**Hand-over after the visit: hand cutter for plastic pipe**

The customer sells hand tools through hardware shops. Their buyers are plumbers, irrigation fitters and householders who now cut 3/4 inch plastic pipe with a hacksaw and get burrs and crooked ends. They want a one-hand pipe cutter. They expect to sell 50,000 a year.

**What it must do**
- Take 3/4 inch nominal pipe in every common material: 22.2 mm outside diameter in PEX and CPVC, 25 mm in PP-R, 26.7 mm in Schedule 40 PVC. Rubber hose of the same size should also cut.
- Part the pipe in one squeeze, with an end square enough to push into a fitting.
- Open again by itself when the hand relaxes, whichever way up it is held.
- Lock shut for carrying, with the cutting edge covered. Locking must need no tool or loose part.
- Let the owner put a fresh edge to work with ordinary hand tools.

**Limits**
- Length when locked shut: 230 mm at most, to fit the customer's tool pouch.
- Mass: 200 g at most.
- Hand load: people squeeze hard when a pipe resists. The tool must take 300 N from one hand without staying bent.
- Environment: wet trenches, damp vans, grit and wet hands. Nothing may seize or rust through in normal use.

**The maker**
A hand-tool factory. Assembly is by hand at benches with small presses, and there is no welding line.

# The design

**What 300 N becomes at the pipe**

The largest pipe, 26.7 mm, sets the jaw. Its centre has to sit about 40 mm from the pivot to leave room for the blade's mounting round the pivot and the back of the cradle. I take the hand force at 120 mm from the pivot, further out than the middle of a palm on the grip. Midway through the cut the pipe then sees 300 × 120 / 40 = 900 N, and the pivot carries the sum, 1,200 N. These are the load cases for the handles, the blade and the pin.

**Crossed levers, because a hand opens only so far**

One alternative is a nutcracker, with the pivot at one end and the pipe between pivot and hand. Within 230 mm the palm sits about 180 mm from the pivot, so it has more leverage. But closing 27 mm at the pipe takes 27 × 180 / 40 = 122 mm of hand travel, which is too much for one squeeze. With crossed levers and the palm at 100 mm it takes about 67 mm. I choose crossed levers, with the nose 68 mm ahead of the pivot and the jaw handle's tail 137 mm behind it.

The handles stand 68.5 degrees apart when open and 11 when shut, a swing of 57.5 degrees. With the tool open, a seated 26.7 mm pipe lies nearly 8 mm clear of the edge.

**A cradle that the edge passes through**

A blade that lands on a solid anvil dulls itself, and any error in the stop leaves a strip uncut. I split the cradle with a slot instead. When shut, the edge is 1.55 mm below the cradle and about 3 mm clear of the slot's floor. Two posts, about 83 mm from the pivot, meet and end the stroke.

The cradle is 35 mm across, so all three pipe sizes drop in. A bead round it gives a seat about 14 mm wide, which holds the pipe square on both sides of the cut. The edge meets the pipe at a slope and pushes it forward, so the nose ends in a hook.

**Two aluminium castings**

Pressed steel levers would need a separate cradle joined on, and there is no welding line. Zinc casts easily but is about 2.4 times as dense as aluminium and would break the 200 g limit. Both handles are die cast in A380 and powder coated. At 50,000 a year that suits shapes with a cradle, stops and pockets in one piece.

The process asks for draft and cored-out sections. The jaw handle's channel and window draw out toward the other handle, and its slot and pipe seat draw the opposite way. Draft would leave the cheeks tapered, so they are broached parallel, 14.7 mm apart, for a head 14 mm wide. Paint takes up part of the 0.7 mm.

The jaw handle is nearly solid under the thumb dip. About 50 mm from the pivot roughly 20 × 8 mm is left above the spring's groove: 300 × 70 / 213 mm³ = 99 MPa, against about 160 MPa at yield.

**A blade with two lives**

The blade is hardened 420 stainless steel, 1.5 mm thick and 22 mm high. Riveting it in would be simple, but the owner could not renew the edge. Two M3 screws clamp it in a 1.6 mm slit, and its back bears on the slit's roof. Both ends have the same three holes, so it turns end for end. The length that cuts pipe in one position lies inside the head or just ahead of it in the other, clear of the pipe, so the second edge is fresh.

The blade is blanked from strip and hardened, and its bevels are ground afterwards.

**A pivot that can be taken apart**

A riveted pin would block the blade change. I use a headed steel pin with a 5.95 mm shank in 6 mm bores. A knurl holds it in the near cheek, and an M5 washer and lock nut on the far cheek draw out side play. In double shear it sees 1,200 / (2 × 27.8 mm²) = 22 MPa.

**Spring and latch**

A coil round the pivot would take about 4.5 mm of the head's width, which the blade's screws need. The torsion spring therefore floats between the handles in two grooves, with its feet hooked into drilled holes. It is 1.3 mm music wire, zinc plated.

The latch is a bail of 1.2 mm stainless wire at the tail. The last degree of squeeze moves the tail 137 × 0.0175 = 2.4 mm, enough for a hook to clear a 2 mm lip. A hook 30 mm from the pivot would get only 0.5 mm. The bail's legs are splayed so that they rub in their pocket and it stays where it is put. Folded, it stands about 3 mm proud for a finger.

**Bought parts and order of assembly**

Bought: two zinc-plated ISO 10642 M3×12 screws, one ISO 7089 M5 washer and one ISO 7040 M5 lock nut.

1. Slide the blade into its slit and drive the screws.
2. Spring the latch into its holes.
3. Pass the blade handle, blade first, through the jaw handle's window.
4. Press in the pin; fit washer and nut, and tighten until side play is nearly gone.
5. Squeeze the spring in and hook its feet.

**Check against the brief**

- **Pipe sizes:** met; 26.7 mm fits the 35 mm cradle with the blade clear.
- **One squeeze, square end:** to be tested. The edge passes fully through, but whether the 300 × 100 / 40 = 750 N from a palm at 100 mm parts cold Schedule 40 PVC, and whether rubber hose cuts cleanly, needs trial cuts. Turning the tool a little about the pipe helps to start the cut.
- **One hand:** to be tested with small hands. When the edge first touches 26.7 mm pipe, the handles measure nearly 90 mm across, 80 mm from the pivot, and about 106 mm at 100 mm. If that defeats them, the handles must sit closer.
- **Opens by itself:** to be tested. At the open end the spring gives about 2.9 N × 15.5 mm = 45 N·mm, against an estimated 24 N·mm from the lever's weight. Grit or an overtightened nut could use up that margin. Shut, it gives only about 1.4 N at the tails; if either proves too little, the spring needs more preload.
- **Locked, edge covered:** locks by hand; cover not met. Latched, the edge is 0.8 mm below the cradle, but behind it nearly 8 mm of edge lies open from below in the jaw handle's window, which must be closed there. Resistance to knocks is to be tested.
- **Fresh edge with hand tools:** not shown, and slow. Spring, nut and pin must come out before the blade screws can be reached. The refitted knurl must hold against the lock nut; if it slips, the pin's domed head needs a slot.
- **Length:** met, about 208 mm of 230 mm.
- **Mass:** met, 175 g of 200 g.
- **300 N:** not shown yet. At 120 mm both grips stay below yield by calculation. If the whole force sits at the extreme tail, the blade handle's latch pocket reaches 300 × 48 / 90 mm³ = 160 MPa, right at yield, so its walls must be thicker. The slit's roof is the other place to watch: if the load spreads over 10 mm, the blade levers against it with about 2,600 N, or 170 MPa, just past yield. The rear screw then holds the blade's heel with about 1,700 N; its shear and bending must still be worked out. The roof is wider than the blade, and the metal beside the contact helps to carry it, so a lasting dent takes about 1.5 × 160 = 240 MPa. But the blade presses hardest at the roof's front end: if the pressure fades to nothing at the rear, about 2 × 2,400 / 15 mm² = 320 MPa. The roof needs a steel insert, and squeezes at 300 N must then show that no dent stays there.
- **Wet use:** to be tested. Blade and latch are stainless and the handles coated; the spring, pin and fasteners rely on plating and need oil; if that fails, they must be stainless. Blackening protects only while oiled, so the blade screws are bought zinc plated.

design.py (build123d, millimetres) builds the pieces and their assembly, and ends with product, the parts list, where each made piece names the folder of its shop programs. Its other words: bodies: what moves as one, the first standing still; joins: how the copies of a body hold; joints: a tree, each at 0 in the pose drawn; holds_by: the pair that keeps a setting, or hand, or load; flexible: thin and springy; stops: copies that meet at the end of a range; springs: their two ends; order: each copy with the way it comes from, and how far; show: about six seconds of the product at work; stands: false if it is held, hung or bolted down; yearly: how many are made in a year; spec: the ratings, loads, sizes and flows of such a product.

FILE: design.py
"""Single-stroke cutter for 3/4 inch plastic pipe. Both handles are drawn in XY about the pivot, tail toward +X."""
from functools import cache
from math import atan2, cos, degrees, radians, sin, sqrt, tan

from build123d import *


TILT, PIVOT_HEIGHT = 43, 61.9
OPEN, SHUT, LATCHED = 68.5, 11, 12  # angle between the handles
PIVOT_D, PIVOT_CHAMFER_D = 6, 6.6
DRAFT, WINDOW_DRAFT, CORE_R, MOUTH = 1.5, 1, 0.8, 40  # cored channels, which are drawn out to y = MOUTH
GROOVE_W, WIRE_HOLE_D = 6.4, 1.5  # the spring's groove in both handles, and the holes for the ends of spring and latch

# Jaw handle; outlines are (x, y, corner radius) on the middle plane
JAW_W, JAW_CROWN, JAW_EDGE_R, JAW_TAIL, LIP_TOP = 20, 1.2, 1.2, 137, 15.4
JAW_OUTLINE = [(-21.5, 12.9, 2.6), (-29.6, -21.4, 3.8), (38, -1.6, 200), (88, 5.6, 300), (JAW_TAIL, 3.8, 2.5), (JAW_TAIL, LIP_TOP, 2.5),
               (132.7, LIP_TOP, 2.5), (131.7, 13.4, 0.7), (100, 16.3, 300), (75, 16.9, 35), (55, 11.3, 24), (34.5, 17, 22)]
NOSE_W, NOSE_CROWN, NOSE_EDGE_R, NOSE_FOOT = 9, 0.4, 2, -20
NOSE_OUTLINE = [(-59, 10.8, 0), (-70, 10.8, 6), (-63, -18.5, 13), (-43, NOSE_FOOT, 60), (-21, NOSE_FOOT, 0),
                (-21, 0, 0), (-40, -9.5, 15), (-60, -1, 15)]
CRADLE_AT, CRADLE_D = (-40, 12.3), 35  # takes 3/4 inch pipe: 22.2 PEX, 25 PP-R, 26.7 Schedule 40 PVC
BEAD_W, BEAD_T, BEAD_CROWN, BEAD_EDGE_R, BEAD_BLEND_R, BEAD_SPAN = 17.5, 7.5, 0.5, 2.5, 2, 154
SHOULDER_AT, SHOULDER_BLEND_R = (-27.5, -12.5, 0), 1
SLOT_W, SLOT_LEVEL, WINDOW_TOP, ROOF = 2.6, -12, 16, 12.3
SLOT = [(-74, MOUTH, 0), (-72, -6.5, 0), (-65, -7.5, 3), (-57, -14, 8), (-15, -15.5, 0), (-13, MOUTH, 0)]  # its floor
WINDOW_W, NEST_W, CHANNEL_W = 13.1, 14.7, 13.2  # as cast, at y = WINDOW_TOP
WINDOW = [(-18.3, WINDOW_TOP, 1), (-27.5, -MOUTH, 0), (7.5, -MOUTH, 0), (6.3, WINDOW_TOP, 1)]
GUIDE_W, GUIDE_X, GUIDE_L = 14.7, -6, 24  # the cheeks are broached parallel; coated, they leave the head 0.4 of play
NEST = [(4.9, WINDOW_TOP, 1), (3.4, -MOUTH, 0), (58.5, -MOUTH, 0), (57, 1.3, 1), (43, 4.2, 20), (31, 9.4, 5), (20, 9.4, 5)]  # takes the blade handle when shut
CHANNEL = [(54.5, -MOUTH, 0), (135.5, -MOUTH, 0), (133.8, 10.7, 1.5), (78, 13.8, 8), (55.5, 0, 1)]
JAW_GROOVE = [(21, -MOUTH, 0), (66, -MOUTH, 0), (65, 2.5, 1), (55, 2.8, 10), (26.5, 13, 2), (22.3, 13, 1)]  # for the spring
JAW_POST_D, JAW_POST_L = 5.2, 15

# Blade handle
GRIP_W, GRIP_CROWN, GRIP_EDGE_R, GRIP_TAIL, HEAD_FOOT = 14, 0.8, 0.8, 140.5, -12.8
STOP_FLAT, STOP_ANGLE, STOP_ENDS = 14.3, 102, (-1.5, 9.5)  # the cast flat on the head that ends the opening
HEAD = [(-19.6, 0, 17), (-12.2, HEAD_FOOT, 3), (13.5, HEAD_FOOT, 20), (33, -4, 30), (52, -2.2, 30)]
BACK = [(GRIP_TAIL - 0.5, -3.4, 2), (GRIP_TAIL, 11.6, 2.5), (4.5, 12.3, 8)]
FINGERS, FINGER_START, FINGER_PITCH, CREST, HOLLOW = 4, 63, 20, -2.4, -0.2
POST_X, POST_TOP, POST_D, POST_TAPER, POST_EDGE_R = 81, 16.5, 3.8, 6, 0.3
RECESS_AT, RECESS_L, RECESS_W, RECESS_DEPTH, RECESS_DRAFT = [(1.5, 7.7), (0.8, -7.2)], 24, 5, 4, 6  # core out the head
CORED_PIVOT_D, CORED_TAP_D = 5.5, 2.4
SAW_D, SAW_W, SAW_END = 70, 1.6, -2  # the blade's slit; the blade's back bears on its roof, which ends at SAW_END
HEEL_POCKET = [(-4, MOUTH, 0), (-3.1, 7, 1), (14, 7, 1), (14.9, MOUTH, 0)]  # takes the blade's rear corner, so that the saw stops short
GRIP_GROOVE = [(16.5, MOUTH, 0), (17.7, -7, 1.5), (24, -4.2, 3), (34, -2.1, 10), (60, 1.2, 10), (POST_X - 3, 3, 1.5), (POST_X - 2, MOUTH, 0)]
SPRING_HOLE_DEPTH = 12.9  # from the far face, blind in the near wall
LATCH_POCKET_W, LATCH_FLOOR, NOTCH_DEPTH = 10.6, 2.4, 0.3
REST = [(95.5, LATCH_FLOOR, 1), (95.8, 7.1, 1), (99.2, 7.1, 1), (99.5, LATCH_FLOOR, 1)]  # a rib that keeps the folded latch 3 proud, for a finger
LATCH_POCKET = [(POST_X + 2, MOUTH, 0), (POST_X + 3, LATCH_FLOOR, 1.5), *REST, (135, LATCH_FLOOR, 1), (145, MOUTH, 0)]
NOTCH = [(134.4, MOUTH, 0), (135.2, 7.5, 0.9), (143, 13.3, 1), (144, MOUTH, 0)]  # swung back, the latch springs into it and lies on its floor

# Blade and its screws
BLADE_T, BLADE_H, BLADE_ANGLE, BLADE_CORNER_R = 1.5, 22, 5, 7
HOLE_SPAN, BLADE_END, END_RAKE = 47.5, 16, 7
BLADE_HOLE_D, SCREW_HOLE_D, SCREWS = 6.4, 3.2, [(-11.3, 2.7), (10.8, 0)]
BEVEL_W, LAND, HONE_ANGLE = 7, 0.4, 20
SCREW_D, SCREW_L, SCREW_HEAD_D, SCREW_SUNK = 3, 12, 6.72, 0.6  # ISO 10642 M3
SINK_D, CLEARANCE_D = 6.9, 3.4  # both are cast; the hole widens from the slit outward

# Pivot pin: its knurled neck is fast in the near cheek, and a lock nut on the far cheek takes up the side play
PIN_D, PIN_L, PIN_HEAD_D, PIN_RIM, PIN_DOME, PIN_NECK, PIN_CHAMFER = 5.95, 28.5, 8.3, 0.6, 1.2, 0.2, 0.4
KNURL_D, KNURL_L, SHANK_L, SHANK_ANGLE, THREAD_D, THREAD_PITCH = 6.1, 2.5, 19.2, 30, 5, 0.8
WASHER_D, WASHER_BORE, WASHER_T = 10, 5.3, 1  # ISO 7089 M5
NUT_FLATS, NUT_HEX, NUT_H, NUT_COLLAR_D = 8, 4.7, 6.2, 7.5

# Spring
SPRING_WIRE, COIL_R, COIL_PITCH, COILS, LEG = 1.3, 4.4, 1.35, 2, 34.6
PRELOAD = 15  # degrees that the free spring is more open than the open tool lets it be
JAW_SEAT, GRIP_SEAT, FOOT, FOOT_R = (24.3, 11.5), (22, -2.6), 4.1, 2

# Latch; the tip of its flat hook is bent down, so that the crossbar drops 2 behind the lip and stays there until the handles are squeezed
LATCH_AT = (134.3, 5.5)
LATCH_WIRE, LATCH_R = 1.2, 1.8
LATCH_KINK = (6.7, 33.3, 4.3)
LATCH_LEG = [(0, 0, 6.9), (0, 0, 3.3), (-1.4, 5, 4.9), (2.5, 11.7, 4.6), (7.1, 28, 4.6), LATCH_KINK, (6.3, 38.6, 4.3),
             (1, 38.7, 4.3), (-0.4, 36.7, 2.1)]  # end to crossbar
LATCH_SPREAD = 9  # degrees that the free legs splay further at the kink, so that their knees press on the pocket's walls
LATCH_BACK, LATCH_SWING, LATCH_FOLDED = -40, 13.3, 86


def turned(point, angle):
    return Vector(point).rotate(Axis.Z, angle)


def outline(corners):
    """A polygon with a radius at each corner."""
    with BuildSketch() as sketch:
        with BuildLine():
            FilletPolyline(*[c[:2] for c in corners], radius=[c[2] for c in corners], close=True)
        make_face()
    return sketch.face()


def crowned(face, width, crown, edge_r):
    """A slab whose rim is crowned about the parting plane, with rounded edges."""
    side = offset(face, -crown, kind=Kind.INTERSECTION, mode=Mode.PRIVATE).face()
    with BuildPart() as slab:
        loft([side.moved(Pos(Z=-width / 2)), face, side.moved(Pos(Z=width / 2))])
        fillet(slab.faces().filter_by(Plane.XY).edges(), edge_r)
    return slab.part


def core(corners, width, level, way, edge_r=CORE_R, draft=DRAFT):
    """A cored channel, as wide as given at y = level and wider toward its mouth (way: +1 or -1 along Y)."""
    with BuildPart() as channel:
        extrude(outline(corners), width, both=True)
        for side in (1, -1):
            split(bisect_by=Plane((0, level, side * width / 2), z_dir=(0, way * tan(radians(draft)), -side)))
        if edge_r:
            flanks = channel.faces().filter_by(lambda f: abs(f.normal_at().Z) > 0.9)
            fillet([e for e in flanks.edges() if way * e.center().Y < MOUTH - 1], edge_r)
    return channel.part


def on_open_stop(y):
    """Where the head's flat lies in the jaw handle when the tool is open."""
    angle = radians(STOP_ANGLE - OPEN)
    return (STOP_FLAT - y * sin(angle)) / cos(angle), y


@cache
def jaw_post():
    """Meets the blade handle's post at the end of the stroke."""
    top = Plane(turned((POST_X, POST_TOP), -SHUT), z_dir=turned((0, 1), -SHUT))
    with BuildPart() as post:
        with BuildSketch(Plane.XZ.offset(1 - top.origin.Y)):
            with Locations((top.origin.X, 0)):
                Circle(JAW_POST_D / 2)
        extrude(amount=-JAW_POST_L, taper=-POST_TAPER / 2)
        split(bisect_by=top)
    return post.part


@cache
def jaw_channel():
    """Window and channels; the window's rear wall is the open stop. Under the thumb dip the handle is nearly solid, for strength."""
    stop = [(*on_open_stop(ROOF), 0.5), (*on_open_stop(WINDOW_TOP), 1)]
    with BuildPart() as channel:
        add(core(WINDOW, WINDOW_W, WINDOW_TOP, -1, draft=WINDOW_DRAFT))
        add(core([*NEST, *stop], NEST_W, WINDOW_TOP, -1, draft=WINDOW_DRAFT))
        add(core(CHANNEL, CHANNEL_W, WINDOW_TOP, -1))
        add(core(JAW_GROOVE, GROOVE_W, JAW_SEAT[1], -1))
    return channel.part


@cache
def jaw_slot():
    """The blade's slot, and the pipe's seat, which is straight across both ribs."""
    with BuildPart() as slot:
        with BuildSketch():
            SlotCenterPoint((CRADLE_AT[0], MOUTH), CRADLE_AT, CRADLE_D)
        extrude(amount=JAW_W / 2, both=True)
        add(core(SLOT, SLOT_W, SLOT_LEVEL, 1))
    return slot.part


@cache
def jaw_casting():
    with BuildSketch() as bead:
        SlotArc(CenterArc(CRADLE_AT, (CRADLE_D + BEAD_T) / 2 - BEAD_CROWN, 270 - BEAD_SPAN / 2, BEAD_SPAN, mode=Mode.PRIVATE), BEAD_T)
    with BuildPart() as jaw:
        add(crowned(outline(NOSE_OUTLINE), NOSE_W, NOSE_CROWN, NOSE_EDGE_R))
        add(crowned(bead.face(), BEAD_W, BEAD_CROWN, BEAD_EDGE_R))
        fillet(jaw.edges(Select.NEW), BEAD_BLEND_R)
        add(crowned(outline(JAW_OUTLINE), JAW_W, JAW_CROWN, JAW_EDGE_R))
        fillet(jaw.edges(Select.NEW).sort_by_distance(SHOULDER_AT)[:2], SHOULDER_BLEND_R)
        add([jaw_channel(), jaw_slot()], mode=Mode.SUBTRACT)
        add(jaw_post())
    return jaw.part


def make_jaw_handle():
    with BuildPart() as jaw:
        add(jaw_casting())
        with Locations((GUIDE_X, 0)):
            Box(GUIDE_L, MOUTH, GUIDE_W, mode=Mode.SUBTRACT)
        with Locations((0, 0, JAW_W / 2)):
            CounterSinkHole(PIVOT_D / 2, PIVOT_CHAMFER_D / 2, JAW_W, 90)
        with Locations((*JAW_SEAT, -JAW_W / 2)):
            Cylinder(WIRE_HOLE_D / 2, JAW_W, mode=Mode.SUBTRACT)
    return jaw.part


SAW_Y = (BLADE_H - SAW_D) / 2
SCREW_AT = [turned(at, BLADE_ANGLE) for at in SCREWS]


@cache
def grip_channels():
    """Pockets for the blade's heel, the spring and the folded latch; the post stands on the wall between the last two."""
    with BuildPart() as channels:
        add(core(LATCH_POCKET, LATCH_POCKET_W, LATCH_AT[1], 1))
        add(core(NOTCH, LATCH_POCKET_W + 2 * NOTCH_DEPTH, LATCH_AT[1], 1))
        add(core(GRIP_GROOVE, GROOVE_W, GRIP_SEAT[1], 1))
        add(core(HEEL_POCKET, SLOT_W, BLADE_H / 2, 1))
    return channels.part


def head_cores():
    """Recesses and cored holes in both faces of the head; the screws' countersinks in the near one."""
    with BuildPart() as cores:
        with BuildSketch(Plane.XY.offset(GRIP_W / 2)):
            with Locations(*RECESS_AT):
                SlotOverall(RECESS_L, RECESS_W)
        extrude(amount=-RECESS_DEPTH, taper=RECESS_DRAFT)
        fillet(cores.edges().group_by(Axis.Z)[0], CORE_R)
        with BuildSketch(Plane.XY.offset(GRIP_W / 2)):
            Circle(CORED_PIVOT_D / 2)
            with Locations(*SCREW_AT):
                Circle(CORED_TAP_D / 2)
        extrude(amount=-GRIP_W / 2, taper=DRAFT)
        mirror(about=Plane.XY)
        with BuildSketch():
            with Locations(*SCREW_AT):
                Circle(CLEARANCE_D / 2)
        extrude(amount=GRIP_W / 2, taper=-DRAFT)
        rim = GRIP_W / 2 - SCREW_SUNK + (SINK_D - SCREW_HEAD_D) / 2
        with Locations(*[Pos(at.X, at.Y, rim) for at in SCREW_AT]):
            Cone(0, SINK_D / 2, SINK_D / 2, align=(Align.CENTER, Align.CENTER, Align.MAX))
            Cylinder(SINK_D / 2, SCREW_SUNK, align=(Align.CENTER, Align.CENTER, Align.MIN))
    return cores.part


@cache
def grip_casting():
    scallops = [corner for i in range(FINGERS) for corner in (
        (FINGER_START + i * FINGER_PITCH, CREST, 6), (FINGER_START + (i + 0.45) * FINGER_PITCH, HOLLOW, 16))]
    stop = [(*tuple(turned((STOP_FLAT, end), STOP_ANGLE))[:2], 3) for end in STOP_ENDS]
    with BuildPart() as grip:
        add(crowned(outline([*HEAD, *scallops, *BACK, *stop]), GRIP_W, GRIP_CROWN, GRIP_EDGE_R))
        with BuildSketch(Plane.XZ.offset(-POST_TOP)):
            with Locations((POST_X, 0)):
                Circle(POST_D / 2)
        extrude(amount=5, taper=-POST_TAPER)
        fillet(grip.faces().sort_by(Axis.Y)[-1].edges(), POST_EDGE_R)
        add([grip_channels(), head_cores()], mode=Mode.SUBTRACT)
    return grip.part


def make_blade_handle():
    with BuildPart() as grip:
        add(grip_casting())
        with BuildSketch(Plane.XY.rotated((0, 0, BLADE_ANGLE))):
            SlotCenterPoint((SAW_END - SAW_D / 2, SAW_Y), (SAW_END, SAW_Y), SAW_D)
        extrude(amount=SAW_W / 2, both=True, mode=Mode.SUBTRACT)
        Hole(PIVOT_D / 2, GRIP_W)
        with Locations(*SCREW_AT):
            Hole(SCREW_D / 2, GRIP_W)
        with Locations(LATCH_AT):
            Hole(WIRE_HOLE_D / 2, GRIP_W)
        with Locations((*GRIP_SEAT, SPRING_HOLE_DEPTH - GRIP_W / 2)):
            Cylinder(WIRE_HOLE_D / 2, GRIP_W, align=(Align.CENTER, Align.CENTER, Align.MAX), mode=Mode.SUBTRACT)
    return grip.part


BLADE_TOE = BLADE_END - BLADE_H * tan(radians(END_RAKE))
BLADE_OUTLINE = [(-HOLE_SPAN - BLADE_END, -BLADE_H / 2, 0.8), (BLADE_END, -BLADE_H / 2, 0.8),
                 (BLADE_TOE, BLADE_H / 2, BLADE_CORNER_R), (-HOLE_SPAN - BLADE_TOE, BLADE_H / 2, BLADE_CORNER_R)]
BLADE_HOLES = [(at, y, d) for x, y, d in [(0, 0, BLADE_HOLE_D), *[(*s, SCREW_HOLE_D) for s in SCREWS]] for at in (x, -HOLE_SPAN - x)]
BEVEL_ANGLE = degrees(atan2((BLADE_T - LAND) / 2, BEVEL_W))


def make_blade():
    """Both ends have the same holes, so that it can be turned end for end."""
    with BuildPart() as blade:
        extrude(outline(BLADE_OUTLINE), BLADE_T / 2, both=True)
        for x, y, d in BLADE_HOLES:
            with Locations((x, y)):
                Hole(d / 2, BLADE_T)
        for side in (1, -1):
            for z, angle in ((LAND / 2, BEVEL_ANGLE), (0, HONE_ANGLE)):
                split(bisect_by=Plane((0, -BLADE_H / 2, side * z), z_dir=(0, tan(radians(angle)), -side)))
    return blade.part


def pin_profile(thread_d=THREAD_D):
    """(r, z) from the middle of the tip to the top of the head's rim."""
    tip, shank, knurl, head = thread_d / 2, PIN_D / 2, KNURL_D / 2, PIN_HEAD_D / 2
    cone = (shank - tip) / tan(radians(SHANK_ANGLE))
    return [(0, -PIN_L), (tip - PIN_CHAMFER, -PIN_L), (tip, PIN_CHAMFER - PIN_L), (tip, -SHANK_L - cone), (shank, -SHANK_L),
            (shank, -KNURL_L - PIN_NECK), (knurl, -KNURL_L), (knurl, -PIN_NECK), (knurl + PIN_NECK, 0), (head, 0), (head, PIN_RIM)]


def make_pivot_pin(thread_d=THREAD_D):
    top = (0, PIN_RIM + PIN_DOME)
    with BuildPart() as pin:
        with BuildSketch(Plane.XZ):
            with BuildLine():
                Polyline(top, *pin_profile(thread_d))
                TangentArc(top, (PIN_HEAD_D / 2, PIN_RIM), tangent=(1, 0))
            make_face()
        revolve(axis=Axis.Z)
    return pin.part


def make_washer():
    with BuildPart() as washer:
        with BuildSketch():
            Circle(WASHER_D / 2)
            Circle(WASHER_BORE / 2, mode=Mode.SUBTRACT)
        extrude(amount=WASHER_T)
    return washer.part


def make_nut():
    with BuildPart() as nut:
        with BuildSketch():
            RegularPolygon(NUT_FLATS / 2, 6, major_radius=False)
        extrude(amount=NUT_HEX)
        Cylinder(NUT_COLLAR_D / 2, NUT_H, align=(Align.CENTER, Align.CENTER, Align.MIN))
        fillet(nut.edges().sort_by(Axis.Z)[-1], CORE_R)
        Hole(THREAD_D / 2, NUT_H)
    return nut.part


def make_screw():
    with BuildPart() as screw:
        Cylinder(SCREW_D / 2, SCREW_L, align=(Align.CENTER, Align.CENTER, Align.MAX))
        Cone(SCREW_D / 2, SCREW_HEAD_D / 2, (SCREW_HEAD_D - SCREW_D) / 2, align=(Align.CENTER, Align.CENTER, Align.MAX))
        with BuildSketch():
            RegularPolygon(1, 6, major_radius=False)
        extrude(amount=-1.3, mode=Mode.SUBTRACT)
    return screw.part


def wire(path, d):
    with BuildPart() as rod:
        with BuildSketch(Plane(path @ 0, z_dir=path % 0)):
            Circle(d / 2)
        sweep(path=path)
    return rod.part


# The coil floats where its two legs put it
SEAT_SPAN = Vector(JAW_SEAT) - turned(GRIP_SEAT, -OPEN)
REACH = sqrt(LEG**2 + COIL_R**2 - SEAT_SPAN.length**2 / 4)
LEG_ANGLE = degrees(atan2(SEAT_SPAN.length / 2, REACH) - atan2(COIL_R, LEG))
COIL_WRAP = COILS * 360 + 180 - 2 * LEG_ANGLE
COIL_H = COIL_PITCH * COIL_WRAP / 360
SPRING_PLACE = Pos(Vector(JAW_SEAT) - SEAT_SPAN / 2) * Rot(Z=degrees(atan2(-SEAT_SPAN.X, SEAT_SPAN.Y))) * Pos(X=REACH)


def make_spring():
    """Each leg ends in a foot that is sprung into a hole in its groove's wall: the far wall of the jaw handle, the near wall of the other."""
    with BuildLine() as path:
        start = turned((0, COIL_R, -COIL_H / 2), -LEG_ANGLE)
        add(Helix(COIL_PITCH, COIL_H, COIL_R, lefthand=True, mode=Mode.PRIVATE).moved(Pos(Z=-COIL_H / 2) * Rot(Z=90 - LEG_ANGLE)))
        for side in (1, -1):
            root, tip = Vector(start.X, side * start.Y, side * start.Z), Vector(-REACH, side * SEAT_SPAN.length / 2, side * start.Z)
            FilletPolyline(root, tip, tip - (0, 0, side * FOOT), radius=FOOT_R)
    return wire(path.wire(), SPRING_WIRE)


LATCH_PATH = LATCH_LEG + [(x, y, -z) for x, y, z in reversed(LATCH_LEG)]


def make_latch():
    with BuildLine() as path:
        FilletPolyline(*LATCH_PATH, radius=LATCH_R)
    return wire(path.wire(), LATCH_WIRE)


JAW = Pos(Z=PIVOT_HEIGHT) * Rot(X=90) * Rot(Z=TILT)
GRIP = JAW * Rot(Z=-OPEN)
BLADE = GRIP * Rot(Z=BLADE_ANGLE)


def point(frame, at):
    return list((frame * Pos(*at)).position)


def way(frame, angle):
    return list(Plane(frame * Rot(Z=angle)).x_dir)


if __name__ == "__main__":
    screw = make_screw()
    assembly = Compound(children=[
        JAW * make_jaw_handle(),  # Jaw handle-1
        GRIP * make_blade_handle(),  # Blade handle-1
        BLADE * make_blade(),  # Blade-1
        *[GRIP * Pos(at.X, at.Y, GRIP_W / 2 - SCREW_SUNK) * screw for at in SCREW_AT],  # Blade screw
        JAW * Pos(Z=JAW_W / 2) * make_pivot_pin(),  # Pivot pin-1
        JAW * Rot(X=180) * Pos(Z=JAW_W / 2) * make_washer(),  # Washer-1
        JAW * Rot(X=180) * Pos(Z=JAW_W / 2 + WASHER_T) * make_nut(),  # Lock nut-1
        JAW * SPRING_PLACE * make_spring(),  # Spring-1
        GRIP * Pos(*LATCH_AT) * make_latch(),  # Latch-1
    ])

STROKE, NEAR, FAR = OPEN - SHUT, [0, -1, 0], [0, 1, 0]
HAND_FORCE, HAND_AT = 300, 120  # N, and mm from the pivot
PIPE_FORCE = HAND_FORCE * HAND_AT / -CRADLE_AT[0]
product = {
    "name": "Single-stroke plastic pipe cutter, 3/4 inch",
    "yearly": 50000,
    "pieces": {
        "Jaw handle": {"folder": "jaw_handle", "material": "aluminium A380", "finish": "#f0661e paint"},  # powder coat on both handles
        "Blade handle": {"folder": "blade_handle", "material": "aluminium A380", "finish": "#f0661e paint"},
        "Blade": {"folder": "blade", "material": "stainless steel 420", "finish": "stainless steel"},
        "Pivot pin": {"folder": "pivot_pin", "material": "cold-heading steel C10C", "finish": "nickel"},
        "Spring": {"folder": "spring", "material": "spring steel", "finish": "zinc steel", "flexible": True},  # music wire, stress relieved
        "Latch": {"folder": "latch", "material": "stainless spring steel 301", "finish": "stainless steel", "flexible": True},
        "Blade screw": {"bought": "ISO10642 M3x12", "finish": "zinc steel"},  # with a locking patch on the thread
        "Washer": {"bought": "ISO7089 M5", "finish": "zinc steel"},
        "Lock nut": {"bought": "ISO7040 M5", "finish": "zinc steel"},
    },
    "bodies": {"jaw": ["Jaw handle-1", "Pivot pin-1", "Washer-1", "Lock nut-1"],
               "lever": ["Blade handle-1", "Blade-1", "Blade screw-1", "Blade screw-2"],
               "latch": ["Latch-1"]},
    "joins": [["Pivot pin-1", "Jaw handle-1", "press"], ["Blade-1", "Blade handle-1", "clamp"]],

    "joints": [
        {"name": "cut", "type": "hinge", "on": "jaw", "moves": "lever", "at": point(JAW, (0, 0, 0)), "axis": NEAR, "range": [0, STROKE]},
        {"name": "latch", "type": "hinge", "on": "lever", "moves": "latch", "at": point(GRIP, LATCH_AT), "axis": NEAR, "range": [LATCH_BACK, LATCH_FOLDED],
         "holds_by": ["Latch-1", "Blade handle-1"]},
    ],

    "stops": [{"joint": "cut", "at": at, "between": ["Blade handle-1", "Jaw handle-1"]} for at in (0, STROKE)]
    + [{"joint": "latch", "at": at, "between": ["Latch-1", "Blade handle-1"]} for at in (LATCH_BACK, LATCH_FOLDED)],
    "springs": [{"copy": "Spring-1", "from": ["jaw", point(JAW, JAW_SEAT)], "to": ["lever", point(GRIP, GRIP_SEAT)]}],
    "order": [
        {"group": "lever", "steps": [
            {"put": ["Blade handle-1"]},
            {"put": ["Blade-1"], "from": way(BLADE, 180), "travel": 40},
            {"put": ["Blade screw-1", "Blade screw-2"], "from": NEAR, "travel": 16},
            {"put": ["Latch-1"], "from": way(GRIP, 90), "travel": 15}]},  # its legs are squeezed, and spring into the holes
        {"put": ["Jaw handle-1"]},
        {"put": ["@lever"], "from": way(BLADE, 0), "travel": 95},
        {"put": ["Pivot pin-1"], "from": NEAR, "travel": 32},
        {"put": ["Washer-1"], "from": FAR, "travel": 12},
        {"put": ["Lock nut-1"], "from": FAR, "travel": 12},
        {"put": ["Spring-1"], "from": way(JAW * SPRING_PLACE, 0), "travel": 40},  # squeezed, and its feet sprung into their holes
    ],
    "show": [{"move": {"cut": STROKE}, "seconds": 1.5}, {"move": {"latch": LATCH_SWING}, "seconds": 0.6}, {"move": {"cut": OPEN - LATCHED}, "seconds": 0.8},
             {"move": {"cut": STROKE}, "seconds": 0.6}, {"move": {"latch": 0}, "seconds": 0.6}, {"move": {"cut": 0}, "seconds": 1.5}],
    "stands": False,
    "spec": {"grams": 175, "loads": [{"joint": "cut", "newtons": HAND_FORCE},
                                     {"on": "Blade-1", "newtons": PIPE_FORCE, "way": way(BLADE, 90), "at": point(BLADE, (CRADLE_AT[0], -BLADE_H / 2))},
                                     {"on": "Jaw handle-1", "newtons": PIPE_FORCE, "way": way(JAW, -90),
                                      "at": point(JAW, (CRADLE_AT[0], CRADLE_AT[1] - CRADLE_D / 2, BEAD_W / 4))}]},
}
